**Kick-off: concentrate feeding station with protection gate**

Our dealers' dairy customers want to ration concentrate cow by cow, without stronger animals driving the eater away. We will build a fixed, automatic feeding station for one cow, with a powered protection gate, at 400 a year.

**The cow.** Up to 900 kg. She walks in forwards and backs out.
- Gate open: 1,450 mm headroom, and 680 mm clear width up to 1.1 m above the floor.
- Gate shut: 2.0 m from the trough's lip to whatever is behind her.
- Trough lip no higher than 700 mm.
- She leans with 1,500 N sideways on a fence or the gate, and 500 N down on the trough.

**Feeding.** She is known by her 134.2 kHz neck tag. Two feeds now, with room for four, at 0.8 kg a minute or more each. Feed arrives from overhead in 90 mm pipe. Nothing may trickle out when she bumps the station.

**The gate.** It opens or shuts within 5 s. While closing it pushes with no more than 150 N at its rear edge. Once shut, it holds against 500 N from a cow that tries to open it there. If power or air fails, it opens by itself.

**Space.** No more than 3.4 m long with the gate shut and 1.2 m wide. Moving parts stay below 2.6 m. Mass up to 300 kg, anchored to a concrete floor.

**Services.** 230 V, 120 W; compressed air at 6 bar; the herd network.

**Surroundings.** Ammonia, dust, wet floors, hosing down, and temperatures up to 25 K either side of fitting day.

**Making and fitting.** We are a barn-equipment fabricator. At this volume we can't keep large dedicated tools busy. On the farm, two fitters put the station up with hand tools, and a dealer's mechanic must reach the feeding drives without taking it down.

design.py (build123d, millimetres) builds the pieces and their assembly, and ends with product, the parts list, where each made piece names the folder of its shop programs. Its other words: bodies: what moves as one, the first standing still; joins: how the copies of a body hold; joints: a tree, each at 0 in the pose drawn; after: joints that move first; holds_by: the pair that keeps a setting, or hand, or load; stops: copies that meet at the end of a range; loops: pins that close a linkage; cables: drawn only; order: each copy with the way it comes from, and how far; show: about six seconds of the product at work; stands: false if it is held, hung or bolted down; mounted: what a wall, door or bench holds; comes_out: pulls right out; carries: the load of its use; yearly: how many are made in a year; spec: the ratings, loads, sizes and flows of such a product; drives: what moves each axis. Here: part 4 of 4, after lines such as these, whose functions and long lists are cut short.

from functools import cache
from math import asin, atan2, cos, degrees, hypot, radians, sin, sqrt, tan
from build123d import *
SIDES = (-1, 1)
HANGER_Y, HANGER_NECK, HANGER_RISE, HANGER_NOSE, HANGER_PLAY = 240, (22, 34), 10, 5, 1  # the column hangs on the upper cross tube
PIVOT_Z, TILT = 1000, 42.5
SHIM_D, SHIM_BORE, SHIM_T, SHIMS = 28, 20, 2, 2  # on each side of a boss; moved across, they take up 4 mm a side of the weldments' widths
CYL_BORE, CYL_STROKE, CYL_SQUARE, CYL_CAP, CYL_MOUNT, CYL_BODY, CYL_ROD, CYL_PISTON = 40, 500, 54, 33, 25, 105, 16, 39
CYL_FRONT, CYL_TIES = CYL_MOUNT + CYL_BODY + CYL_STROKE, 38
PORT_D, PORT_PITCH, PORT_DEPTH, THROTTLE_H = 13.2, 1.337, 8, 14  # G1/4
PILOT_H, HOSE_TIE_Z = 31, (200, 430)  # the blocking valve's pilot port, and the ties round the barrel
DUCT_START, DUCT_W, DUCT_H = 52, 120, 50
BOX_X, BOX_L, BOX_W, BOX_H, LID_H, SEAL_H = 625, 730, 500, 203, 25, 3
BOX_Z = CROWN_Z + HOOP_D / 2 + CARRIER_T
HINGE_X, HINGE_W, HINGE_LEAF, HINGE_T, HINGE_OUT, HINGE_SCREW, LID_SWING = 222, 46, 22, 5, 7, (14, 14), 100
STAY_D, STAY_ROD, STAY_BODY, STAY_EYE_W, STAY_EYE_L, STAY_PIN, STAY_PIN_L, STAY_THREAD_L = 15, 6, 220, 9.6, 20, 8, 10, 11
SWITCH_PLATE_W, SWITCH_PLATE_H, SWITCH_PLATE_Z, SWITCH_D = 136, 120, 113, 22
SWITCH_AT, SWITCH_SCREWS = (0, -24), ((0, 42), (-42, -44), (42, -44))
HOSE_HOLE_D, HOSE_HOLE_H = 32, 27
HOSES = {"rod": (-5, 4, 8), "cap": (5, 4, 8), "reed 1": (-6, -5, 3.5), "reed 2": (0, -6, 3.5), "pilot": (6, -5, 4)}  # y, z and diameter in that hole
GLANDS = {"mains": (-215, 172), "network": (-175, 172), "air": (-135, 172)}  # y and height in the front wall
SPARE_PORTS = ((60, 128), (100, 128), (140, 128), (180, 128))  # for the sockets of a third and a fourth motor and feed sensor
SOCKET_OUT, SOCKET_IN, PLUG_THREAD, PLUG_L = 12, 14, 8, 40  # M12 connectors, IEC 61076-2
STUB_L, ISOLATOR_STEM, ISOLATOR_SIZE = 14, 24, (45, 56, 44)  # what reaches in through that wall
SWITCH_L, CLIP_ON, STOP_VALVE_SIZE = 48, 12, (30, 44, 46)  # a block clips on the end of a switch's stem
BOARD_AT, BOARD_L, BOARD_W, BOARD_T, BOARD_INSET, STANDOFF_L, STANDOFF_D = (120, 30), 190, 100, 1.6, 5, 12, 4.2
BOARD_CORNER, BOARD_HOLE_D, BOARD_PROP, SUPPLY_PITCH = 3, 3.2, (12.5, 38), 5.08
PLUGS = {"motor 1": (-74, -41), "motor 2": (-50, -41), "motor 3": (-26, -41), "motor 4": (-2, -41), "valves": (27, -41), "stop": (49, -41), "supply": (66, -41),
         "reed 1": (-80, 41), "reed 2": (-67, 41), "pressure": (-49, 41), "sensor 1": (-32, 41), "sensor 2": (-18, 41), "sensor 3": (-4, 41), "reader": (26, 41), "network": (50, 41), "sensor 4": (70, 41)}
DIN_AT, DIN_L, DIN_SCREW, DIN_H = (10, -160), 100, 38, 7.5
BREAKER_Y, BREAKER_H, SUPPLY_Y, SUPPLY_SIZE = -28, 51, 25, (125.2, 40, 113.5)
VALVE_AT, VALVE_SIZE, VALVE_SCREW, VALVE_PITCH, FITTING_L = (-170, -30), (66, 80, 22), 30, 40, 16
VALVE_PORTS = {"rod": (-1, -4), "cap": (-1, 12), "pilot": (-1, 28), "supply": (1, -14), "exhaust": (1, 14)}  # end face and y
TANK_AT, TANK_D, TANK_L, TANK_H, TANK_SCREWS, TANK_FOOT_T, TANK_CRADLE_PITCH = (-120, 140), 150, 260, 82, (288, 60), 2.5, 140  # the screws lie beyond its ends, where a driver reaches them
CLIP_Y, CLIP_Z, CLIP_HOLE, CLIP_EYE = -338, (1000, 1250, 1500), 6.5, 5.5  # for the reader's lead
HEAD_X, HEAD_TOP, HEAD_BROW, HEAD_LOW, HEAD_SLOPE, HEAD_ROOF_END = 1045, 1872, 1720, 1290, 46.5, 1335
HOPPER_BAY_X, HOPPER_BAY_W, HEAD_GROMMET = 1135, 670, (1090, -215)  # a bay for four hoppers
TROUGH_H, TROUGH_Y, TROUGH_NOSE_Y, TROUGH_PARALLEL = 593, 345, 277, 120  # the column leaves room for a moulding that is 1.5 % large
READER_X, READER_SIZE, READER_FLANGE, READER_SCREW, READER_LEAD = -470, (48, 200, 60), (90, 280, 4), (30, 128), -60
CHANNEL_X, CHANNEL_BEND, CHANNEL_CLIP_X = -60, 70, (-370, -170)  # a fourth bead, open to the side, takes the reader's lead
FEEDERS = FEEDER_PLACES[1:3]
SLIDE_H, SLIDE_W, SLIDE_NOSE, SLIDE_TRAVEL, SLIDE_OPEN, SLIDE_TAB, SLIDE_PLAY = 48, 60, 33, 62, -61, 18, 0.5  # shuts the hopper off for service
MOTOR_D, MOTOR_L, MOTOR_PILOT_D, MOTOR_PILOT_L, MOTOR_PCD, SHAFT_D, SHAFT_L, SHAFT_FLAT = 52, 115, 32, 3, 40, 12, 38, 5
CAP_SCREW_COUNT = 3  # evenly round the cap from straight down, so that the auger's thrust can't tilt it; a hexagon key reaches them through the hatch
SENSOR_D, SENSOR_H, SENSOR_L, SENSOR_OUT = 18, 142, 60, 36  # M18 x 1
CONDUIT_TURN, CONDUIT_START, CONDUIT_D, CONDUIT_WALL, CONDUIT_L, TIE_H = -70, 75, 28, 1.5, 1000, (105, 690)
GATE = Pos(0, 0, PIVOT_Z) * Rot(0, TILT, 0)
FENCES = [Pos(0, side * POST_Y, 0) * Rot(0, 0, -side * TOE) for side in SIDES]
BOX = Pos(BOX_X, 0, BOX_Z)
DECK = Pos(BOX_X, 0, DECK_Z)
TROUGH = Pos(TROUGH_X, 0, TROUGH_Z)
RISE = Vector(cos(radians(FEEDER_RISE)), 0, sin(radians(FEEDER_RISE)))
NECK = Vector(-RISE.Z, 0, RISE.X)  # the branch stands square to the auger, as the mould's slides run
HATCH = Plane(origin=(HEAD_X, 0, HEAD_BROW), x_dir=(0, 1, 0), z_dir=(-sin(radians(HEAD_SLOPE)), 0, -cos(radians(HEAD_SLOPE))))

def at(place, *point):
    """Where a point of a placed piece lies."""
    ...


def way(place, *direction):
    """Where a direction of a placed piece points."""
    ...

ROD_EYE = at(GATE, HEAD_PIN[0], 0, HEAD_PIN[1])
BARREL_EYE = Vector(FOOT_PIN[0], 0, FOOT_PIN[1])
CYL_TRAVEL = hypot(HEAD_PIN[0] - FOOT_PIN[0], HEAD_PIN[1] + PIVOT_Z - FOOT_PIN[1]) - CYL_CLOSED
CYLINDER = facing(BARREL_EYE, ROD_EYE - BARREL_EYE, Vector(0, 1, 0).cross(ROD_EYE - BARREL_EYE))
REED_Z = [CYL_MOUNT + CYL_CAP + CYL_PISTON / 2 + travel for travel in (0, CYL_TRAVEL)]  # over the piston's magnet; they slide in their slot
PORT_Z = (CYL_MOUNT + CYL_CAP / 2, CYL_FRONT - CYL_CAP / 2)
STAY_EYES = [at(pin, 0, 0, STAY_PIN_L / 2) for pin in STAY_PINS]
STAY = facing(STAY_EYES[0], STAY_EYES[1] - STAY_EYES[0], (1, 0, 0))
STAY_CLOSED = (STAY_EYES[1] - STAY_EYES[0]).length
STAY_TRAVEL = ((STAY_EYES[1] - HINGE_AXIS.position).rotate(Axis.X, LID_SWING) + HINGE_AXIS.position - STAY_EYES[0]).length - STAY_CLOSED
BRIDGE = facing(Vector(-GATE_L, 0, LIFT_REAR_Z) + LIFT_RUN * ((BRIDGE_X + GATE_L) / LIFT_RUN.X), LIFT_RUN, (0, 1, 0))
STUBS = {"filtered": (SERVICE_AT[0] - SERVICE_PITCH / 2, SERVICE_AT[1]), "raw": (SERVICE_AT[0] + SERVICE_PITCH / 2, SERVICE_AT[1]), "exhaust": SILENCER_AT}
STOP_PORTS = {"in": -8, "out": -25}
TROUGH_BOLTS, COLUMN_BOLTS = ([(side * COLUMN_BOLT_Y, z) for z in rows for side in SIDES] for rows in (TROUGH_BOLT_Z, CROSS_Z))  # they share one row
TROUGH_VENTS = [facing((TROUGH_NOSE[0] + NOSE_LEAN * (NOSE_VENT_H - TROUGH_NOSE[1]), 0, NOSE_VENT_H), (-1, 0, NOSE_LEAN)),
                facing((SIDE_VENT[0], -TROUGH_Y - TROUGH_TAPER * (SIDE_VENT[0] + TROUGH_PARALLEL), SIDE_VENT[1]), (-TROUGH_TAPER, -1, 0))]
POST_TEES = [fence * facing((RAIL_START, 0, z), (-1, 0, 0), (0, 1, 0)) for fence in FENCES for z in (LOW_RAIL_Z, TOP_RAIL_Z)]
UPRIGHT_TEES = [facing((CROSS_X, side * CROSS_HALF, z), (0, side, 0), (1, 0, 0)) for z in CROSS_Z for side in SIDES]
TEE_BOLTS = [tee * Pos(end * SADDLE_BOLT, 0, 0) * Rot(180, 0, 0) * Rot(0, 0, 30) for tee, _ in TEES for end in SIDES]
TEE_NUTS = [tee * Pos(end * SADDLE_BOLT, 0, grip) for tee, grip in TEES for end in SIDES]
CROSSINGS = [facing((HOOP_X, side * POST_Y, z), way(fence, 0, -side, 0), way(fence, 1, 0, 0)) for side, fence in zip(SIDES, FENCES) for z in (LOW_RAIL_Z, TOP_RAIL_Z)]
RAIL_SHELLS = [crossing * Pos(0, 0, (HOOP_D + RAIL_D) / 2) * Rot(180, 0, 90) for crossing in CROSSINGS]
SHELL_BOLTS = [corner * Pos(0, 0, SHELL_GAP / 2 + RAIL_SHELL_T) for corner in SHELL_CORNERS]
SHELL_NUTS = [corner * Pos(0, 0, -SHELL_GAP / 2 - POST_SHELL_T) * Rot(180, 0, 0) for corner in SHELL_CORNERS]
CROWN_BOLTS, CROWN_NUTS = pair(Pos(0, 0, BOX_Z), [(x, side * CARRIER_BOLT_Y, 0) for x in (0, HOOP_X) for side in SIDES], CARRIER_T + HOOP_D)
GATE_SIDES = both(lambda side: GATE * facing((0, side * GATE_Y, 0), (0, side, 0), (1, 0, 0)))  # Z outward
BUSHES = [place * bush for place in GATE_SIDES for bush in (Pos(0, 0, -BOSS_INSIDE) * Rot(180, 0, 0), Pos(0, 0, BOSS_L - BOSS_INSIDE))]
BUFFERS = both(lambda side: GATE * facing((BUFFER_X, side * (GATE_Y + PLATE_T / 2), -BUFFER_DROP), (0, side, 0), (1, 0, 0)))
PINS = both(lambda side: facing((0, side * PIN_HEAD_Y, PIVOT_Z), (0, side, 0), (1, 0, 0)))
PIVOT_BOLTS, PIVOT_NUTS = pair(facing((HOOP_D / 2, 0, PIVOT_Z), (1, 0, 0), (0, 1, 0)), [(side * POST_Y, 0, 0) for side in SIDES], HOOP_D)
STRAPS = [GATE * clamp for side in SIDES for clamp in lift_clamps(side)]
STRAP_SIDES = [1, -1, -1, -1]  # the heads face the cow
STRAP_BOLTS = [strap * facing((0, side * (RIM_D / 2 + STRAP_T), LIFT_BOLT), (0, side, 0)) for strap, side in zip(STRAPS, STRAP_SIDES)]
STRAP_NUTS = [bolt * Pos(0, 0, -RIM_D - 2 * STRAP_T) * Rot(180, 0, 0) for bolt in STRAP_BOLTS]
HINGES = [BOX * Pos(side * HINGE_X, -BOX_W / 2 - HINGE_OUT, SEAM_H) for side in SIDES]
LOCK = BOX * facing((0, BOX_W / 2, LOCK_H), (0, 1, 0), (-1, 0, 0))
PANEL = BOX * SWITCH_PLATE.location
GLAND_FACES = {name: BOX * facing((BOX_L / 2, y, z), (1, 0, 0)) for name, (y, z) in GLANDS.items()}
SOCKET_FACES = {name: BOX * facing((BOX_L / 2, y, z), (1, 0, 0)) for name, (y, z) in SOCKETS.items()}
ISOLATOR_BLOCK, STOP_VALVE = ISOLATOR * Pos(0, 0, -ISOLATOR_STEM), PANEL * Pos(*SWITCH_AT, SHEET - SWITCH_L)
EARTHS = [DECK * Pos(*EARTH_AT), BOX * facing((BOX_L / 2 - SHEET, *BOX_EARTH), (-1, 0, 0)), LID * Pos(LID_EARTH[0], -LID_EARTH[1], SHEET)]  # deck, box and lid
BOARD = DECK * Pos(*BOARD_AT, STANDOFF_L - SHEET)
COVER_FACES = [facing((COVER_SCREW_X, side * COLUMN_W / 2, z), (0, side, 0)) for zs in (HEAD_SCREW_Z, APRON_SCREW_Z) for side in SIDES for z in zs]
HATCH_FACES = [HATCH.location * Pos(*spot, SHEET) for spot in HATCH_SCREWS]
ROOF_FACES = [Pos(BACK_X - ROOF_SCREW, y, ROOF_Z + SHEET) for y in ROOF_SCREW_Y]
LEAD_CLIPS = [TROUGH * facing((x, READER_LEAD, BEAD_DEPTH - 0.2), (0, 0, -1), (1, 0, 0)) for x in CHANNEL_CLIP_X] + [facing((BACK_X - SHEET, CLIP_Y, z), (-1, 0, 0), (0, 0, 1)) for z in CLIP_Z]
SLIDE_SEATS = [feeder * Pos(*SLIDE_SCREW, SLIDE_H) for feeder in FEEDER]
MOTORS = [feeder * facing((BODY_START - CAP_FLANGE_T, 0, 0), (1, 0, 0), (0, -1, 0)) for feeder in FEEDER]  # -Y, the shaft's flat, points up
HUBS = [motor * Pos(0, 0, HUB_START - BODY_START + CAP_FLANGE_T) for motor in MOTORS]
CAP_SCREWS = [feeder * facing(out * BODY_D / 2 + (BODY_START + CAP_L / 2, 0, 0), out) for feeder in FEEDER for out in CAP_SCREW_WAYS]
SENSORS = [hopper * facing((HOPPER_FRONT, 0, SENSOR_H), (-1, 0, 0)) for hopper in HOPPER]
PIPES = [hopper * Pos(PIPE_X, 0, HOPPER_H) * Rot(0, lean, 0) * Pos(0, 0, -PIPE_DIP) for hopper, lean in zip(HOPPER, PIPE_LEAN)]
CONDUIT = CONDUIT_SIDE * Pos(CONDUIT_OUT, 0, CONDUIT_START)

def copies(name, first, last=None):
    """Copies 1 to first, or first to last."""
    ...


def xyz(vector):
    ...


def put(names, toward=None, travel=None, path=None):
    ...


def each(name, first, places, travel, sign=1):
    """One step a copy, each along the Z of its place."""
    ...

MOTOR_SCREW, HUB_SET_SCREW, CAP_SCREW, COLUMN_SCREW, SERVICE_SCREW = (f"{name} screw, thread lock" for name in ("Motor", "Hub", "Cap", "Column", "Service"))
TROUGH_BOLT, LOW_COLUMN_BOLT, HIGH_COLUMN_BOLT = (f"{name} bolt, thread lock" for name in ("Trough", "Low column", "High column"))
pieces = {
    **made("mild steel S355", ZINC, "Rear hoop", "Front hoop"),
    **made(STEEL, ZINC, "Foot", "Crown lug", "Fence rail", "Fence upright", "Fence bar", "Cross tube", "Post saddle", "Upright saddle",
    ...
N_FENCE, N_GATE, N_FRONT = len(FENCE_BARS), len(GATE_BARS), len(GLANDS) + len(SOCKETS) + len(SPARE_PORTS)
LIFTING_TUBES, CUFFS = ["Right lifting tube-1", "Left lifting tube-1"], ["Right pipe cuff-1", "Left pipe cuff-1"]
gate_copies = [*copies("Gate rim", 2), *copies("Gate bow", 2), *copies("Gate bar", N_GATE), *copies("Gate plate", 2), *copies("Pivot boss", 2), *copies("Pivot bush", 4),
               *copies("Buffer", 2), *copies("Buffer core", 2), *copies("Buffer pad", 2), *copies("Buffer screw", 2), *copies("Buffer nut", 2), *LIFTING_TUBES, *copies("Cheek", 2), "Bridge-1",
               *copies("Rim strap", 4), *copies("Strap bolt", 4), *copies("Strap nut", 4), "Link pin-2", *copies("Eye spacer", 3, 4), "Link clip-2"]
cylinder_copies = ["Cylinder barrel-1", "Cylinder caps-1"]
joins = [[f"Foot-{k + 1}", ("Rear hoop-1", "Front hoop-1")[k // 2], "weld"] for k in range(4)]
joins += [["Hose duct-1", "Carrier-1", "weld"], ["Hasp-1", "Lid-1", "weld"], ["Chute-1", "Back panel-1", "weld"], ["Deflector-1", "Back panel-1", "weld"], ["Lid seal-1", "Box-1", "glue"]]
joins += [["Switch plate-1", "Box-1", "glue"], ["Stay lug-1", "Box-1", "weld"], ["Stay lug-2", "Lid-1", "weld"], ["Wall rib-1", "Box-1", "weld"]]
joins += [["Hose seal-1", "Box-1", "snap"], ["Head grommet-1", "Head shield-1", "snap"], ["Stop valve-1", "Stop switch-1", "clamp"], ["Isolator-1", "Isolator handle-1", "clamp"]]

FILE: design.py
for k in (1, 2):
    rails = (f"Fence rail-{2 * k - 1}", f"Fence rail-{2 * k}")
    joins += [[f"Crown lug-{k}", "Rear hoop-1", "weld"], [f"Gate plate-{k}", f"Gate bow-{k}", "weld"], [f"Pivot boss-{k}", f"Gate plate-{k}", "weld"],
              [f"Cheek-{k}", LIFTING_TUBES[k - 1], "weld"], ["Bridge-1", LIFTING_TUBES[k - 1], "weld"], [f"Head side-{k}", "Head shield-1", "weld"],
              [f"Auger spiral-{k}", f"Auger hub-{k}", "weld"], [f"Shaft seal-{k}", f"Motor cap-{k}", "press"], [f"Reed switch-{k}", "Cylinder barrel-1", "clamp"],
              [f"Spine clinch nut-{k}", "Back panel-1", "press"], [f"Drop pipe-{k}", CUFFS[k - 1], "press"], [CUFFS[k - 1], f"Hopper-{k}", "snap"],
              [f"Cable tie-{k}", "Drop pipe-1", "tie"], [f"Cable tie-{k}", "Conduit-1", "tie"], [f"Hose tie-{k}", "Cylinder barrel-1", "tie"], [f"Drop tube-{k}", f"Drop pipe-{k}", "glue"],
              [f"Pivot sleeve-{k}", "Rear hoop-1", "weld"], [f"Hanger-{k}", "Cross tube-2", "weld"], [f"Buffer pad-{k}", f"Gate plate-{k}", "weld"], [f"Cleat-{k}", "Hatch-1", "weld"],
              [f"Buffer-{k}", f"Buffer core-{k}", "press"], [f"Slide insert-{k}", f"Dispenser body-{k}", "press"], [f"Vent plug-{k}", "Trough-1", "press"]]
    joins += [[name, rail, "weld"] for rail in rails for name in (f"Fence upright-{k}", *copies("Fence bar", (k - 1) * N_FENCE + 1, k * N_FENCE))]
    joins += [[name, f"Gate rim-{k}", "weld"] for name in copies("Gate bar", N_GATE) + copies("Gate bow", 2)]
for k in range(1, 5):
    half = (k + 1) // 2
    joins += [[f"Post saddle-{k}", f"Fence rail-{k}", "weld"], [f"Upright saddle-{k}", f"Cross tube-{half}", "weld"],
              [f"Pivot bush-{k}", f"Pivot boss-{half}", "press"], [f"Reader nut-{k}", "Trough-1", "press"],
              [f"Crown sleeve-{k}", ("Rear hoop-1", "Front hoop-1")[half - 1], "weld"], [f"Cross sleeve-{k}", f"Cross tube-{half}", "weld"],
              [f"Insert-{k}", f"Dispenser body-{half}", "press"]]
joins += [[f"Box clinch nut-{k}", "Lid-1" if 5 <= k <= 8 else "Box-1", "press"] for k in range(1, 12)]
joins += [[f"Column clinch nut-{k + 1}", sheet, "press"] for k, sheet in enumerate(["Head side-1"] * 3 + ["Head side-2"] * 3 + ["Apron-1"] * 4 + ["Holder-1"] * 4 + ["Head shield-1"] * 6 + ["Back panel-1"] * 3)]
joins += [[name, "Trough-1", "press"] for name in copies("Rivet nut", len(TROUGH_BOLTS))]
joins += [[f"Earth stud-{k}", sheet, "press"] for k, sheet in enumerate(("Deck-1", "Box-1", "Lid-1"), 1)]
joins += [[name, "Deck-1", "press"] for name in copies("Deck clinch nut", 8) + copies("Standoff", 6)]
joins += [[f"Lead clip-{k}", "Trough-1" if k <= 2 else "Back panel-1", "press"] for k in range(1, len(LEAD_CLIPS) + 1)]
joins += [["Lock nut-1", "Box-1", "press"], ["Circuit breaker-1", "Mounting rail-1", "clamp"], ["Power supply-1", "Mounting rail-1", "clamp"]]

UP, DOWN, FRONT, REAR, LEFT, RIGHT = Vector(0, 0, 1), Vector(0, 0, -1), Vector(1, 0, 0), Vector(-1, 0, 0), Vector(0, 1, 0), Vector(0, -1, 0)
GATE_UP, GATE_FRONT = way(GATE, 0, 0, 1), way(GATE, 1, 0, 0)


def fence_steps(k):
    along = way(FENCES[k - 1], 1, 0, 0)
    return {"group": f"fence {k}", "steps": [
        put(f"Fence rail-{2 * k - 1}"), put(copies("Fence bar", (k - 1) * N_FENCE + 1, k * N_FENCE), UP, 60), put(f"Fence rail-{2 * k}", UP, 60),
        put(f"Fence upright-{k}", along, 80), put(copies("Post saddle", 2 * k - 1, 2 * k), -along, 40)]}


def dispenser_groups(k):
    return [
        {"group": f"auger {k}", "steps": [put(f"Auger hub-{k}"), put(f"Auger spiral-{k}", RISE, 60)]},
        {"group": f"drive {k}", "steps": [
            put(f"Motor cap-{k}"), put(f"Shaft seal-{k}", RISE, 20), put([f"Gear motor-{k}", f"Motor shaft-{k}"], -RISE, 60), put(copies(MOTOR_SCREW, 4 * k - 3, 4 * k), RISE, 60),
            put(f"@auger {k}", RISE, 40), put(f"{HUB_SET_SCREW}-{k}", way(HUBS[k - 1], 0, -1, 0), 40)]},
        {"group": f"dispenser {k}", "steps": [put(f"Dispenser body-{k}"), put(copies("Insert", 2 * k - 1, 2 * k), RISE, 60), put(f"Slide insert-{k}", NECK, 50),
                                              put(f"Feed slide-{k}", -RISE, 60), put(f"Thumb screw-{k}", NECK, 50)]},
        {"group": f"hopper {k}", "steps": [
            put(f"Hopper-{k}"), put(f"Sensor nut-{2 * k}", path=[FRONT * 65, UP * 80]), put(f"Feed sensor-{k}", REAR, 50), put(f"Sensor nut-{2 * k - 1}", REAR, 60), put(CUFFS[k - 1], UP, 20)]},
    ]


def holder_steps(k):
    return [put(f"@dispenser {k}", -RISE, 80), put(copies(COLUMN_SCREW, 13 + 2 * k, 14 + 2 * k), RISE, 60),
            put(f"@hopper {k}", path=[NECK * 35, REAR * 250]), put(f"Tapping screw-{k}", (RIGHT, LEFT)[k - 1], 300)]


def service_steps(k):
    """With the station standing: the drive goes in through the hatch, the hood through the roof."""
    return [put(f"@drive {k}", -RISE, 300), *(put(f"{CAP_SCREW}-{n + 1}", path=[way(CAP_SCREWS[n], 0, 0, 30), -RISE * 280]) for n in range((k - 1) * CAP_SCREW_COUNT, k * CAP_SCREW_COUNT)),
            put(f"Outlet hood-{k}", path=[RISE * 30, UP * 260]), put(f"Tapping screw-{2 + k}", path=[(RIGHT, LEFT)[k - 1] * 30, UP * 200])]


def connectors(half):
    return [*copies(f"Motor {half}", 2), f"Reader {half}-1", *copies(f"Sensor {half}", 2)]


def earth_steps(k):
    out = way(EARTHS[k - 1], 0, 0, 1)
    return [put(f"Earth stud-{k}", -out, 50), put(f"Earth washer-{k}", out, 30), put(f"Earth nut-{k}", out, 30)]


def pivot_steps(k):
    """The shims are held against the bushes while the pin goes through them from inside the stall."""
    first, inward = 2 * SHIMS * (k - 1), way(PINS[k - 1], 0, 0, -1)
    return [*(put(f"Pivot shim-{first + n}", inward, 30) for n in range(1, SHIMS + 1)), *(put(f"Pivot shim-{first + SHIMS + n}", REAR, 60) for n in range(1, SHIMS + 1)),
            put(f"Pivot pin-{k}", inward, 140)]


def bolted(bolt, nut, first_nut, bolts, nuts, travel):
    return each(bolt, 1, bolts, travel) + each(nut, first_nut, nuts, 30)


order = [
    {"group": "rear hoop", "steps": [put("Rear hoop-1"), put(copies("Foot", 2), DOWN, 30), put(copies("Crown lug", 2), REAR, 100), put(copies("Crown sleeve", 2), UP, 60),
                                      *each("Pivot sleeve", 1, PINS, 70)]},
    {"group": "front hoop", "steps": [put("Front hoop-1"), put(copies("Foot", 3, 4), DOWN, 30), put(copies("Crown sleeve", 3, 4), UP, 60)]},
    fence_steps(1), fence_steps(2),
    *({"group": f"cross tube {k}", "steps": [put(f"Cross tube-{k}"), put(copies("Cross sleeve", 2 * k - 1, 2 * k), FRONT, 60),
                                              *([put(copies("Hanger", 2), UP, 40)] if k == 2 else []), *each("Upright saddle", 2 * k - 1, UPRIGHT_TEES[2 * k - 2:2 * k], 30)]} for k in (1, 2)),
    {"group": "pen", "steps": [
        put("@fence 1"), put(["@cross tube 1", "@cross tube 2"], LEFT, 60), put("@fence 2", LEFT, 60), *each("Upright saddle", 5, UPRIGHT_TEES, 50),
        *bolted("Upright bolt", "Saddle nut", 9, TEE_BOLTS[8:], TEE_NUTS[8:], 100)]},
    *dispenser_groups(1), *dispenser_groups(2),
    {"group": "holder", "steps": [put("Holder-1"), put(copies("Column clinch nut", 11, 14), path=[REAR * 20, UP * 200]), *holder_steps(1), *holder_steps(2)]},
    {"group": "trough", "steps": [
        put("Trough-1"), put(copies("Rivet nut", len(TROUGH_BOLTS)), FRONT, 30), *each("Vent plug", 1, TROUGH_VENTS, 20), put(copies("Reader nut", 4) + copies("Lead clip", 2), DOWN, 30),
        put("Tag reader-1", DOWN, 80), put(copies("Reader screw", 4), DOWN, 20)]},
    {"group": "head", "steps": [
        put("Head shield-1"), put("Head side-1", RIGHT, 30), put("Head side-2", LEFT, 30), put(copies("Column clinch nut", 3), path=[LEFT * 20, FRONT * 60]),
        put(copies("Column clinch nut", 4, 6), path=[RIGHT * 20, FRONT * 60]), put(copies("Column clinch nut", 15, 20), -HATCH.z_dir, 20), put("Head grommet-1", UP, 20)]},
    {"group": "apron", "steps": [put("Apron-1"), put(copies("Column clinch nut", 7, 8), path=[LEFT * 20, FRONT * 60]), put(copies("Column clinch nut", 9, 10), path=[RIGHT * 20, FRONT * 60])]},
    {"group": "spine", "steps": [put("Back panel-1"), put(copies("Spine clinch nut", 2) + copies("Lead clip", 3, 5) + ["Deflector-1"], REAR, 150), put("Chute-1", REAR, 200),
                                  put(copies("Column clinch nut", 21, 23), path=[DOWN * 20, REAR * 100])]},
    {"group": "column", "steps": [
        put("@spine"), put("@holder", REAR, 450), put(copies(COLUMN_SCREW, 11, 14), FRONT, 30), put("@trough", REAR, 200), put(copies("Wide washer", 4), FRONT, 20),
        put(copies(TROUGH_BOLT, 4), FRONT, 40), put("@apron", path=[UP * 320, REAR * 300]), put("@head", REAR, 600), *each(COLUMN_SCREW, 1, COVER_FACES, 30)]},
    {"group": "cage", "steps": [
        put("Gate rim-1"), put(copies("Gate bar", N_GATE), GATE_UP, 60), put("Gate rim-2", GATE_UP, 60), put(copies("Gate bow", 2), GATE_FRONT, 60),
        put("Gate plate-1", path=[-GATE_FRONT * 120, RIGHT * 60]), put("Gate plate-2", path=[-GATE_FRONT * 120, LEFT * 60]), *each("Pivot boss", 1, GATE_SIDES, 40),
        *each("Buffer pad", 1, BUFFERS, 30, -1)]},
    {"group": "lifting frame", "steps": [put(LIFTING_TUBES[0]), put("Cheek-1", LEFT, 30), put("Bridge-1", way(GATE * BRIDGE, 0, 1, 0), 60), put("Cheek-2", LEFT, 30), put(LIFTING_TUBES[1], LEFT, 60)]},
    {"group": "gate", "steps": [
        put("@cage"), *each("Pivot bush", 1, BUSHES, 40), *each("Buffer core", 1, BUFFERS, 30), *each("Buffer screw", 1, BUFFERS, 110), *each("Buffer nut", 1, BUFFERS, 40, -1),
        *each("Buffer", 1, BUFFERS, 90)]},
    {"group": "hatch", "steps": [put("Hatch-1"), put(copies("Cleat", 2), -HATCH.z_dir, 30)]},
    {"group": "carrier", "steps": [put("Carrier-1"), put("Hose duct-1", UP, 30)]},
    {"group": "deck", "steps": [
        put("Deck-1"), put(copies("Deck clinch nut", 8) + copies("Standoff", 6), DOWN, 50), *earth_steps(1),
        put(["Mounting rail-1", "Air valve-1", "Reservoir-1", "Controller board-1"], UP, 40), put(copies("Deck screw", 6) + copies("Valve screw", 2) + copies("Board screw", 6), UP, 180),
        put("Circuit breaker-1", RIGHT, 110), put("Power supply-1", path=[LEFT * 50, UP * 200])]},
    {"group": "lid", "steps": [put("Lid-1"), put("Hasp-1", LEFT, 20), put("Stay lug-2", DOWN, 40), put(copies("Box clinch nut", 5, 8), path=[LEFT * 20, DOWN * 60]), *earth_steps(3)]},
    {"group": "switch", "steps": [put("Switch plate-1"), put("Stop switch-1", REAR, 70), put("Switch nut-1", FRONT, 70)]},
    {"group": "box", "steps": [
        put("Box-1"), put("Wall rib-1", UP, 60), put(copies("Box clinch nut", 4), path=[LEFT * 20, UP * 60]), put(copies("Box clinch nut", 9, 11), path=[FRONT * 20, UP * 160]), put("Lock nut-1", path=[RIGHT * 20, UP * 60]),
        put("Stay lug-1", UP, 100), put("Hose seal-1", REAR, 20), put("Breather-1", DOWN, 20), put("Gland nut-1", UP, 220), *earth_steps(2),
        put(copies("Gland", len(GLANDS)) + connectors("socket") + copies("Blanking plug", len(SPARE_PORTS)), FRONT, 30), put(copies("Gland nut", 2, N_FRONT + 1), REAR, 40),
        put(["Service unit-1", "Silencer-1", "Isolator handle-1"], LEFT, 40), put(copies("Gland nut", N_FRONT + 2, N_FRONT + 4) + ["Switch nut-2"], RIGHT, 40),
        put("Lid seal-1", UP, 30), put("@deck", UP, 230), put("Isolator-1", path=[RIGHT * 20, UP * 170]),
        put("@switch", REAR, 70), put(copies("Box screw", 9, 11), REAR, 40), put("Stop valve-1", path=[FRONT * 20, UP * 160])]},
    {"group": "cylinder", "steps": [put(cylinder_copies + ["Cylinder rod-1"]), put(["Throttle-1", "Blocking valve-1"], way(CYLINDER, 1, 0, 0), 30), put(copies("Reed switch", 2), LEFT, 20)]},
    put("@front hoop"), put("@pen", REAR, 800), *each("Post shell", 1, CROSSINGS, 70, -1), *each("Rail shell", 1, RAIL_SHELLS, 70, -1), *bolted("Shell bolt", "Shell nut", 1, SHELL_BOLTS, SHELL_NUTS, 40),
    # The column rolls in upright under the front hoop, is raised by its lifting holes, and hangs on the hangers while its bolts go in.
    put("@column", path=[UP * (HANGER_RISE + 2), REAR * 9, DOWN * 160, REAR * 15, DOWN * 127, REAR * 1200]), put(copies("Wide washer", 5, 8), FRONT, 20), put(copies(LOW_COLUMN_BOLT, 2) + copies(HIGH_COLUMN_BOLT, 2), FRONT, 80),
    put("@rear hoop", REAR, 80), *each("Post saddle", 5, POST_TEES, 60), *bolted("Post bolt", "Saddle nut", 1, TEE_BOLTS[:8], TEE_NUTS[:8], 110),
    put("@gate", path=[GATE_FRONT * -900]), *pivot_steps(1), *pivot_steps(2), *bolted("Pivot bolt", "Hoop nut", 5, PIVOT_BOLTS, PIVOT_NUTS, 80),
    put("@carrier", UP, 260), *bolted("Crown bolt", "Hoop nut", 1, CROWN_BOLTS, CROWN_NUTS, 80), put("@box", UP, 300), put(copies("Deck bolt", 4), UP, 230), put(copies("Deck nut", 4), DOWN, 100),
    {"group": "lid and stay", "steps": [put("@lid"), put(["Stay rod-1", "Stay tube-1"], DOWN, 60), put("Stay screw-2", FRONT, 30), put("Stay nut-2", path=[REAR * 10, DOWN * 60])]},
    put("@lid and stay", UP, 120), *(put([f"Hinge box leaf-{k}", f"Hinge lid leaf-{k}"], RIGHT, 30) for k in (1, 2)), put(copies("Box screw", 8), RIGHT, 30),
    put("Stay screw-1", FRONT, 30), put("Stay nut-1", REAR, 10), put("Lid screw-1", LEFT, 30), put(connectors("plug"), FRONT, 12),
    put("@lifting frame", GATE_UP, 100), *(put(f"Rim strap-{k + 1}", path=[-GATE_UP * 90, way(strap, 0, -side * 80, 0)]) for k, (strap, side) in enumerate(zip(STRAPS, STRAP_SIDES))),
    *bolted("Strap bolt", "Strap nut", 1, STRAP_BOLTS, STRAP_NUTS, 70),
    put("@cylinder", way(CYLINDER, 0, 0, 1), 820), put(copies("Eye spacer", 4), way(CYLINDER, -1, 0, 0), 150), put(copies("Link pin", 2), RIGHT, 130), put(copies("Link clip", 2), UP, 60),
    *service_steps(1), *service_steps(2), put("@hatch", path=[-HATCH.y_dir * 21, HATCH.z_dir * 60]), put("Roof-1", UP, 60), *each(SERVICE_SCREW, 1, HATCH_FACES + ROOF_FACES, 30),
    *each("Drop pipe", 1, PIPES, 60), *each("Drop tube", 1, PIPES, 60), put("Conduit-1", RIGHT, 60), {"put": copies("Cable tie", 2) + copies("Hose tie", 2), "in_place": "tied"},
]


def cable(d, finish, *stations):
    """Each station is (point, direction), or (point, direction, body) where it isn't on the frame."""
    return {"d": d, "finish": finish, "through": [[(*body, "frame")[0], xyz(Vector(point)), xyz(Vector(toward).normalized())] for point, toward, *body in stations]}


def back(stations):
    """The same way, from its other end."""
    return [(point, -Vector(toward), *body) for point, toward, *body in stations[::-1]]


def plug(name):
    """Out of a plug on the controller board."""
    return [(at(BOARD, *PLUGS[name], BOARD_T + 8), UP), (at(BOARD, *PLUGS[name], 30), UP)]


def gland_way(name):
    """Out of the box."""
    return [(at(GLAND_FACES[name], 0, 0, x), FRONT) for x in (-22, 28)]


def into_socket(name):
    """To a socket's back, inside the box."""
    return [(at(SOCKET_FACES[name], 0, 0, -SOCKET_IN), FRONT)]


def from_plug(name):
    return [(at(SOCKET_FACES[name], 0, 0, SOCKET_OUT + PLUG_L), FRONT)]


def stub_way(name):
    """Out of a fitting in the left wall, into the box."""
    x, z = STUBS[name]
    return [(at(BOX, x, BOX_W / 2 - STUB_L, z), RIGHT)]


def valve_way(name):
    """Out of a port of the valve manifold."""
    end, y = VALVE_PORTS[name]
    return [(on_deck(VALVE_AT, end * (VALVE_SIZE[0] / 2 + FITTING_L), y, VALVE_SIZE[2] / 2), FRONT * end)]


def stop_way(name):
    """Out of a port of the stop valve."""
    return [(at(STOP_VALVE, 0, STOP_VALVE_SIZE[1] / 2 + FITTING_L, STOP_PORTS[name]), UP)]


def on_deck(spot, dx, dy, z):
    return at(DECK, spot[0] + dx, spot[1] + dy, z)


def on_barrel(point, toward):
    return at(CYLINDER, *point), way(CYLINDER, *toward), "barrel"


def duct_way(name):
    """Through the box's rear wall and the hose duct."""
    y, dz, _ = HOSES[name]
    return [((x, y, BOX_Z + HOSE_HOLE_H + dz), REAR) for x in (BOX_X - BOX_L / 2 + 20, BOX_X - BOX_L / 2 - 20, DUCT_START)]


def loop_way(side, out, x, y):
    """From the duct in a free loop over the barrel, back to its foot, and along it under both ties, at x and y."""
    return [on_barrel((125 - out, side * (14 + out / 2), 135 - out), (0, 0, 1)), on_barrel((85, side * 24, 188 - 2 * out), (-1, 0, 0)), on_barrel((45 + out, side * 31, 140), (0, 0, -1)),
            on_barrel((14, side * 33, 102 + 2 * out), (-1, 0, 0)), on_barrel((x - 15, side * 32, 140), (0, 0, 1)), *(on_barrel((x, y, z), (0, 0, 1)) for z in HOSE_TIE_Z)]


def conduit_way(name, turn, sag):
    """Down the conduit, through a drip loop and into the box."""
    y, z = GLANDS[name][0], BOX_Z + GLANDS[name][1]
    inside = CONDUIT * Rot(0, 0, turn)
    bottom = at(inside, 6, 0, 0)
    clear_y = {"mains": -225, "network": -205, "air": -185}[name]
    return [(at(inside, 6, 0, CONDUIT_L), DOWN), (bottom, DOWN), ((bottom.X, clear_y, bottom.Z - 65), (0, -0.4, -1)), ((bottom.X - 60, clear_y, z - sag), REAR), *back(gland_way(name))]


def head_way(name, turn):
    """From a plug down into the column."""
    x, y = HEAD_GROMMET[0] + 6 * cos(radians(turn)), HEAD_GROMMET[1] + 6 * sin(radians(turn))
    return [*from_plug(name), ((x, y, HEAD_TOP + 8), DOWN), ((x, y, HEAD_TOP - 20), DOWN)]


BLACK, GREY, GREEN = "black rubber", "grey rubber", "green rubber"
PORT_OUT, SUPPLY_TOP = CYL_SQUARE / 2 + THROTTLE_H, 2 + SUPPLY_SIZE[2]
EARTH = at(EARTHS[0], 0, 0, 12)

# Rails
#   230 V AC, 1 A: conduit, mains cable 3 x 1.5 mm2, lockable isolator, residual-current breaker, power supply.
#   Earth: the core ends on the deck's stud. Leads go on to the supply and to the studs of the painted box and lid; the deck's bolts bond the galvanised frame.
#   The leads' ring terminals lie under the studs' washers and aren't drawn
#   24 V DC, 5 A: power supply to the board, fused at 5 A. A resettable 0.75 A fuse feeds the reader (0.25 A), the sensors and the 3.3 V regulator.
#   24 V for the drives: the same rail behind the stop switch. Without it the augers stand and both valves drop.
#   Air, 6 bar: conduit, service unit (outside, where it drains), pressure switch, non-return valve, reservoir, stop valve, manifold. The manifold exhausts through the wall.
# Gate
#   Lift, coils off: the 5/2 valve feeds the rod side through its supply restrictor, so the gate rises slowly even from an empty cylinder: 630 N against 300 to 360 N of weight.
#   Lower, gate coil on: the valve's other port pilots the blocking valve open, and the gate sinks against the throttle and 0.8 bar: 134 N at its rear edge.
#   Hold, once reed 2 reports shut: the 3/2 valve, fed by that same port, puts 6 bar on the cap side: 760 N m, or 565 N under the rear rim and 1970 N against the upper one.
#   Stop: the switch cuts the coils and its valve dumps the manifold. Nothing drives the gate, and the blocking valve keeps it from sinking; 185 N lifts it by hand.
#   No power, or under 5.5 bar of supply: the coils drop and the gate rises. The reservoir ends that stroke at 4.7 bar, where 3.4 are needed, and the blocking valve keeps it up.
#   The lines to the barrel's front have 510 mm of free length between duct and first tie, and need 360 mm with the gate shut.
# Loads
#   Gear motors (0.9 A, 2 A at peak): low-side MOSFETs with a common shunt, which trips at a jam. They start in turn, and one is cut when both together pass 3 A; the five cores of each cable also carry its Hall encoder. Two more outputs are spare.
#   Valve coils (0.13 A each): low-side MOSFETs. Reed switches, pressure switch and feed sensors: divider inputs, with two more spare for sensors. Tag reader and herd network: CAN.
cables = [
    cable(8, GREY, *conduit_way("mains", -90, 50), (at(BOX, 305, -165, 188), LEFT), (at(BOX, 305, 150, 180), LEFT), (at(ISOLATOR_BLOCK, 0, ISOLATOR_SIZE[1] / 2, -15), DOWN)),
    cable(8, GREY, (at(ISOLATOR_BLOCK, 0, -12, CLIP_ON - ISOLATOR_SIZE[2]), RIGHT), (at(DECK, 270, -90, 50), (-0.3, -1, 0.1)), (on_deck(DIN_AT, 75, BREAKER_Y, 118), REAR),
          (on_deck(DIN_AT, 32, BREAKER_Y, BREAKER_H + 25), DOWN), (on_deck(DIN_AT, 32, BREAKER_Y, BREAKER_H), DOWN)),
    cable(6, BLACK, *conduit_way("network", 150, 35), (at(BOARD, 120, -90, 130), LEFT), (at(BOARD, 75, 10, 110), (-0.6, 1, -0.6)), *back(plug("network"))),
    cable(8, BLACK, *conduit_way("air", 30, 20), (at(BOX, 275, -60, 170), LEFT), (at(BOX, 235, 130, 120), (-0.3, 1, -0.5)), *back(stub_way("raw"))),
    cable(8, BLACK, *stub_way("filtered"), (on_deck(TANK_AT, TANK_L / 2 + 3 * FITTING_L + 42, 42, TANK_H), RIGHT), (on_deck(TANK_AT, TANK_L / 2 + 3 * FITTING_L, 0, TANK_H), REAR)),
    cable(8, BLACK, (on_deck(TANK_AT, -TANK_L / 2 - FITTING_L, 0, TANK_H), REAR), (at(BOX, -308, 125, 145), (0, -0.5, 1)), (at(BOX, -311, 52, 180), RIGHT), *back(stop_way("in"))),
    cable(8, BLACK, *stop_way("out"), (at(BOX, -250, -10, 172), FRONT), (at(BOX, -125, -40, 145), (1, 0, -0.5)), (at(BOX, -75, -44, 78), DOWN), *back(valve_way("supply"))),
    cable(8, BLACK, *valve_way("exhaust"), (at(BOX, -25, 30, 42), (1, 1, 0)), (at(BOX, 36, 135, 48), (0.2, 1, 0)), *back(stub_way("exhaust"))),
    cable(3, GREEN, (at(GLAND_FACES["mains"], 0, 0, -8), REAR), (EARTH + Vector(0, 0, 40), DOWN), (EARTH + Vector(0, 0, 6), DOWN)),
    cable(3, GREEN, (EARTH + Vector(-3, 0, 0), REAR), (on_deck(DIN_AT, 100, SUPPLY_Y + 12, 135), (-1, 0, 0.6)), (on_deck(DIN_AT, -25, SUPPLY_Y + 12, 150), REAR),
          (on_deck(DIN_AT, -50, SUPPLY_Y + 12, SUPPLY_TOP), DOWN)),
    cable(3, GREEN, (EARTH + Vector(0, 3, 0), LEFT), (at(EARTHS[1], 0, 0, 45), FRONT), (at(EARTHS[1], 0, 0, 18), FRONT)),
    cable(3, GREEN, (EARTH + Vector(0, -3, 0), RIGHT), (EARTH + Vector(-20, -38, 60), UP), (EARTH + Vector(-50, -15, 115), UP), (at(EARTHS[2], -45, 15, 50), FRONT, "lid"), (at(EARTHS[2], 0, 0, 18), UP, "lid")),
    *(cable(3, colour, (on_deck(DIN_AT, -32, BREAKER_Y + y, BREAKER_H), UP), (on_deck(DIN_AT, -42, y - 10, 140 - y), LEFT), (on_deck(DIN_AT, -50, SUPPLY_Y - 6 - y * 0.6, SUPPLY_TOP), DOWN))
      for colour, y in (("brown rubber", -9), ("blue rubber", 9))),
    *(cable(3, colour, (on_deck(DIN_AT, 50, SUPPLY_Y - 6 - 3 * dx, SUPPLY_TOP), UP), (at(DECK, 115, -75 - 3 * dx, 150), (1, 1, 0)), *((point + Vector(dx, 0, 0), toward) for point, toward in back(plug("supply"))))
      for colour, dx in (("red rubber", -SUPPLY_PITCH / 2), (BLACK, SUPPLY_PITCH / 2))),
    cable(6, GREY, *plug("stop"), (at(DECK, 100, -25, 125), REAR), (at(BOX, -280, -75, 110), (-1, 0, -0.2)), (at(PANEL, 42, SWITCH_AT[1], -20), LEFT), (at(PANEL, SWITCH_D / 2, SWITCH_AT[1], -20), LEFT)),
    *(cable(5, GREY, *plug("valves"), (at(DECK, 80, -45 - 5 * side, 100), (-1, -0.3, 0)), (on_deck(VALVE_AT, 60 + side * VALVE_PITCH / 2, -56 - 4 * side, 105), REAR),
            (on_deck(VALVE_AT, side * VALVE_PITCH / 2, -VALVE_SIZE[1] / 2 - 16, VALVE_SIZE[2] + 36), DOWN)) for side in SIDES),
    cable(4, GREY, *plug("pressure"), (at(DECK, 66, 82, 145), UP), (at(DECK, 55, 112, 175), (-0.4, 1, 0)), (on_deck(TANK_AT, TANK_L / 2 + 2 * FITTING_L, 0, TANK_H + 55), DOWN)),
    cable(8, BLACK, *valve_way("cap"), *duct_way("cap"), on_barrel((125, 0, 150), (0, 0, 1)), on_barrel((85, 0, 205), (-1, 0, 0)),
          on_barrel((PORT_OUT, 0, 130), (0, 0, -1)), on_barrel((PORT_OUT, 0, PORT_Z[0] + 24), (0, 0, -1))),
    cable(8, BLACK, *valve_way("rod"), *duct_way("rod"), *loop_way(-1, 0, 0, -29), on_barrel((33, -24, 510), (0.4, 0.3, 1)), on_barrel((PORT_OUT, 0, PORT_Z[1] - 24), (0, 0, 1))),
    cable(4, BLACK, *valve_way("pilot"), (at(BOX, -295, 5, 28), REAR), *duct_way("pilot"), *loop_way(1, 0, 3, 27), on_barrel((38, 24, 510), (0.6, -0.3, 1)),
          on_barrel((CYL_SQUARE / 2 + PILOT_H, 0, PORT_Z[1] - 24), (0, 0, 1))),

    cable(3.5, BLACK, *plug("reed 1"), (at(DECK, -20, 50, 70), (-1, -0.3, 0)), (at(DECK, -240, 30, 25), (-1, -0.2, -0.3)), (at(BOX, -300, 14, 27), (-1, -0.4, -0.1)), *duct_way("reed 1"),
          on_barrel((95, 6, 175), (-0.3, 0.1, 1)), on_barrel((55, 20, 222), (-1, 0.2, 0)), on_barrel((14, 37, 175), (-0.2, 0, -1)), on_barrel((0, 27.5, REED_Z[0] + 14), (0, -0.1, -1))),
    cable(3.5, BLACK, *plug("reed 2"), (at(DECK, -20, 56, 78), (-1, -0.3, 0)), (at(DECK, -240, 40, 30), (-1, -0.2, -0.3)), (at(BOX, -300, 20, 27), (-1, -0.4, -0.1)), *duct_way("reed 2"),
          *loop_way(1, 4, -2, 27), on_barrel((0, 26.5, REED_Z[1] - 14), (0, -0.1, 1))),
    *(cable(5, BLACK, *plug(f"sensor {k}"), (at(DECK, 190, 15 + 20 * k, 106), (1, -0.2, 0)), *into_socket(f"sensor {k}")) for k in (1, 2)),
    *(cable(6, BLACK, *plug(f"motor {k}"), (at(DECK, 200, -130 + 30 * k, 106), (1, -0.7, 0)), *into_socket(f"motor {k}")) for k in (1, 2)),
    cable(6, BLACK, *plug("reader"), (at(DECK, 240, -30, 100), (0.7, -1, 0)), *into_socket("reader")),
    *(cable(5, BLACK, *from_plug(f"sensor {k}"), (at(sensor, 0, 0, SENSOR_OUT) + (0, -side * 32, -52), (0, side, -0.4)), (at(sensor, 0, 0, SENSOR_OUT + 30) - UP * 60, REAR),
            (at(sensor, 0, 0, SENSOR_OUT + 58) - UP * 30, UP), (at(sensor, 0, 0, SENSOR_OUT + 28), FRONT), (at(sensor, 0, 0, SENSOR_OUT), FRONT))
      for k, (sensor, side) in enumerate(zip(SENSORS, SIDES), 1)),
    *(cable(6, BLACK, *head_way(f"motor {k}", turn), ((1150, -290 + 20 * k, 1690), FRONT), ((1205, -250 + 15 * k, 1745), UP), ((1125, FEEDERS[k - 1] - 95, 1785 + 8 * k), (-0.5, 1, 0)),  # slack to draw the drive
            (at(motor, 0, -75, 15 - MOTOR_L), way(motor, 0, 1, 0)), (at(motor, 0, -MOTOR_D / 2, 15 - MOTOR_L), way(motor, 0, 1, 0)))
      for k, (motor, turn) in enumerate(zip(MOTORS, (180, 60)), 1)),
    cable(6, BLACK, *head_way("reader", -60), ((1200, -315, 1665), (1, 0, -0.5)), ((1490, CLIP_Y, 1600), (1, 0, -0.4)), *((at(clip, 0, 0, CLIP_EYE), DOWN) for clip in LEAD_CLIPS[:1:-1]),
          (at(TROUGH, -6, -TROUGH_Y - 5, TROUGH_H + 10), DOWN), (at(TROUGH, -6, -TROUGH_Y - 5, 200), DOWN), (at(TROUGH, CHANNEL_X, -TROUGH_Y - 5, 26), DOWN), (at(TROUGH, CHANNEL_X, 20 - TROUGH_Y, 3.5), LEFT),
          (at(TROUGH, CHANNEL_X, READER_LEAD - CHANNEL_BEND, 6), LEFT), (at(TROUGH, CHANNEL_X - CHANNEL_BEND, READER_LEAD, 6), REAR), *((at(clip, 0, 0, CLIP_EYE), REAR) for clip in LEAD_CLIPS[1::-1]),
          (at(TROUGH, READER_X + READER_SIZE[0] / 2, READER_LEAD, 6), REAR)),
]

product = {
    "name": "Concentrate feeding station for dairy cows, with protection gate",
    "yearly": 400,
    "pieces": pieces,
    "bodies": {"frame": [], "gate": gate_copies, "barrel": [*cylinder_copies, "Throttle-1", "Blocking valve-1", *copies("Reed switch", 2), *copies("Hose tie", 2)], "rod": ["Cylinder rod-1"],
               **{f"auger {k}": [f"Motor shaft-{k}", f"Auger hub-{k}", f"Auger spiral-{k}", f"{HUB_SET_SCREW}-{k}"] for k in (1, 2)},
               "lid": ["Lid-1", "Hasp-1", *copies("Hinge lid leaf", 2), *copies("Box screw", 5, 8), *copies("Box clinch nut", 5, 8),
                       "Stay lug-2", "Stay screw-2", "Stay nut-2", "Earth stud-3", "Earth washer-3", "Earth nut-3"],
               "stay rod": ["Stay rod-1"], "stay tube": ["Stay tube-1"], "lid screw": ["Lid screw-1"],
               **{f"{name.lower()} {k}": [f"{name}-{k}"] for name in ("Feed slide", "Thumb screw") for k in (1, 2)}},
    "joins": joins,
    "joints": [
        {"name": "gate", "type": "hinge", "on": "frame", "moves": "gate", "at": [0, 0, PIVOT_Z], "axis": [0, 1, 0], "range": [-TILT, 0]},
        {"name": "cylinder swing", "type": "hinge", "on": "frame", "moves": "barrel", "at": xyz(BARREL_EYE), "axis": [0, 1, 0], "range": [-60, 0]},
        {"name": "cylinder stroke", "type": "slide", "on": "barrel", "moves": "rod", "at": xyz(at(CYLINDER, 0, 0, CYL_FRONT)), "axis": xyz(way(CYLINDER, 0, 0, 1)), "range": [0, round(CYL_TRAVEL, 1)]},
        *({"name": f"auger {k}", "type": "hinge", "on": "frame", "moves": f"auger {k}", "at": xyz(motor.position), "axis": xyz(-RISE)} for k, motor in enumerate(MOTORS, 1)),
        *({"name": f"thumb screw {k}", "type": "screw", "on": "frame", "moves": f"thumb screw {k}", "at": xyz(seat.position), "axis": xyz(NECK), "pitch": 0.7, "range": [0, 360]}
          for k, seat in enumerate(SLIDE_SEATS, 1)),
        *({"name": f"feed slide {k}", "type": "slide", "on": "frame", "moves": f"feed slide {k}", "at": xyz(seat.position), "axis": xyz(RISE), "range": [0, SLIDE_TRAVEL],
           "after": {f"thumb screw {k}": 360}, "holds_by": [f"Thumb screw-{k}", f"Feed slide-{k}"]} for k, seat in enumerate(SLIDE_SEATS, 1)),
        {"name": "lid screw", "type": "screw", "on": "frame", "moves": "lid screw", "at": xyz(LOCK.position), "axis": [0, 1, 0], "pitch": 1, "range": [0, 14 * 360], "comes_out": True},
        {"name": "lid", "type": "hinge", "on": "frame", "moves": "lid", "at": xyz(HINGES[0].position), "axis": [1, 0, 0], "range": [0, LID_SWING], "after": {"lid screw": 14 * 360},
         "holds_by": ["Stay rod-1", "Stay tube-1"]},  # the gas spring is no brake: it lifts the lid from about 30 degrees, and under that the lid shuts by its weight
        {"name": "stay swing", "type": "hinge", "on": "frame", "moves": "stay rod", "at": xyz(STAY_EYES[0]), "axis": [1, 0, 0], "range": [-10, 0], "after": {"lid screw": 14 * 360}},
        {"name": "stay stroke", "type": "slide", "on": "stay rod", "moves": "stay tube", "at": xyz(at(STAY, 0, 0, STAY_CLOSED - STAY_BODY)), "axis": xyz(way(STAY, 0, 0, 1)),
         "range": [0, round(STAY_TRAVEL, 1)], "after": {"lid screw": 14 * 360}},
    ],
    "loops": [{"between": ["rod", "gate"], "at": xyz(ROD_EYE), "axis": [0, 1, 0]}, {"between": ["stay tube", "lid"], "at": xyz(STAY_EYES[1]), "axis": [1, 0, 0]}],
    "stops": [{"joint": "gate", "at": -TILT, "between": ["Buffer-1", "Rear hoop-1"]}, {"joint": "gate", "at": 0, "between": ["Cylinder rod-1", "Cylinder caps-1"]},
              {"joint": "lid", "at": LID_SWING, "between": ["Stay tube-1", "Stay rod-1"]},
              *({"joint": f"feed slide {k}", "at": end, "between": [f"Feed slide-{k}", f"Thumb screw-{k}"]} for k in (1, 2) for end in (0, SLIDE_TRAVEL))],
    # Gate: the cylinder pulls 630 N at 6 bar all along its stroke. That is 260 N m against 146 of weight when raised, and 480 against 245 when shut;
    # Augers: 50 g a turn, 1 kg a minute.
    "drives": [{"joint": "gate", "by": ["Cylinder barrel-1", "Cylinder rod-1"], "rated": 260, "peak": 480, "speed": 14, "brake": False},
               *({"joint": f"auger {k}", "by": [f"Gear motor-{k}", f"Motor shaft-{k}"], "rated": 5, "peak": 12, "speed": 120, "brake": False} for k in (1, 2))],
    "cables": cables,
    "order": order,
    "show": [{"move": {"gate": -TILT}, "seconds": 3.5}, {"move": {"auger 1": 240, "auger 2": 240}, "seconds": 2, "steady": True}, {"move": {"gate": 0}, "seconds": 3.5}],
    "carries": [{"on": ["Trough-1"], "newtons": 500}, {"on": ["Fence rail-1", "Fence rail-2"], "newtons": 1500, "way": [0, -1, 0]},
                {"on": ["Gate plate-1"], "newtons": 1500, "way": [0, -1, 0]}],  # a cow leans on them
    "stands": False,
    "mounted": copies("Foot", 4),  # by two M12 floor anchors each, which aren't drawn
    "spec": {"grams": 240000, "volts": 230, "watts": 120},
}
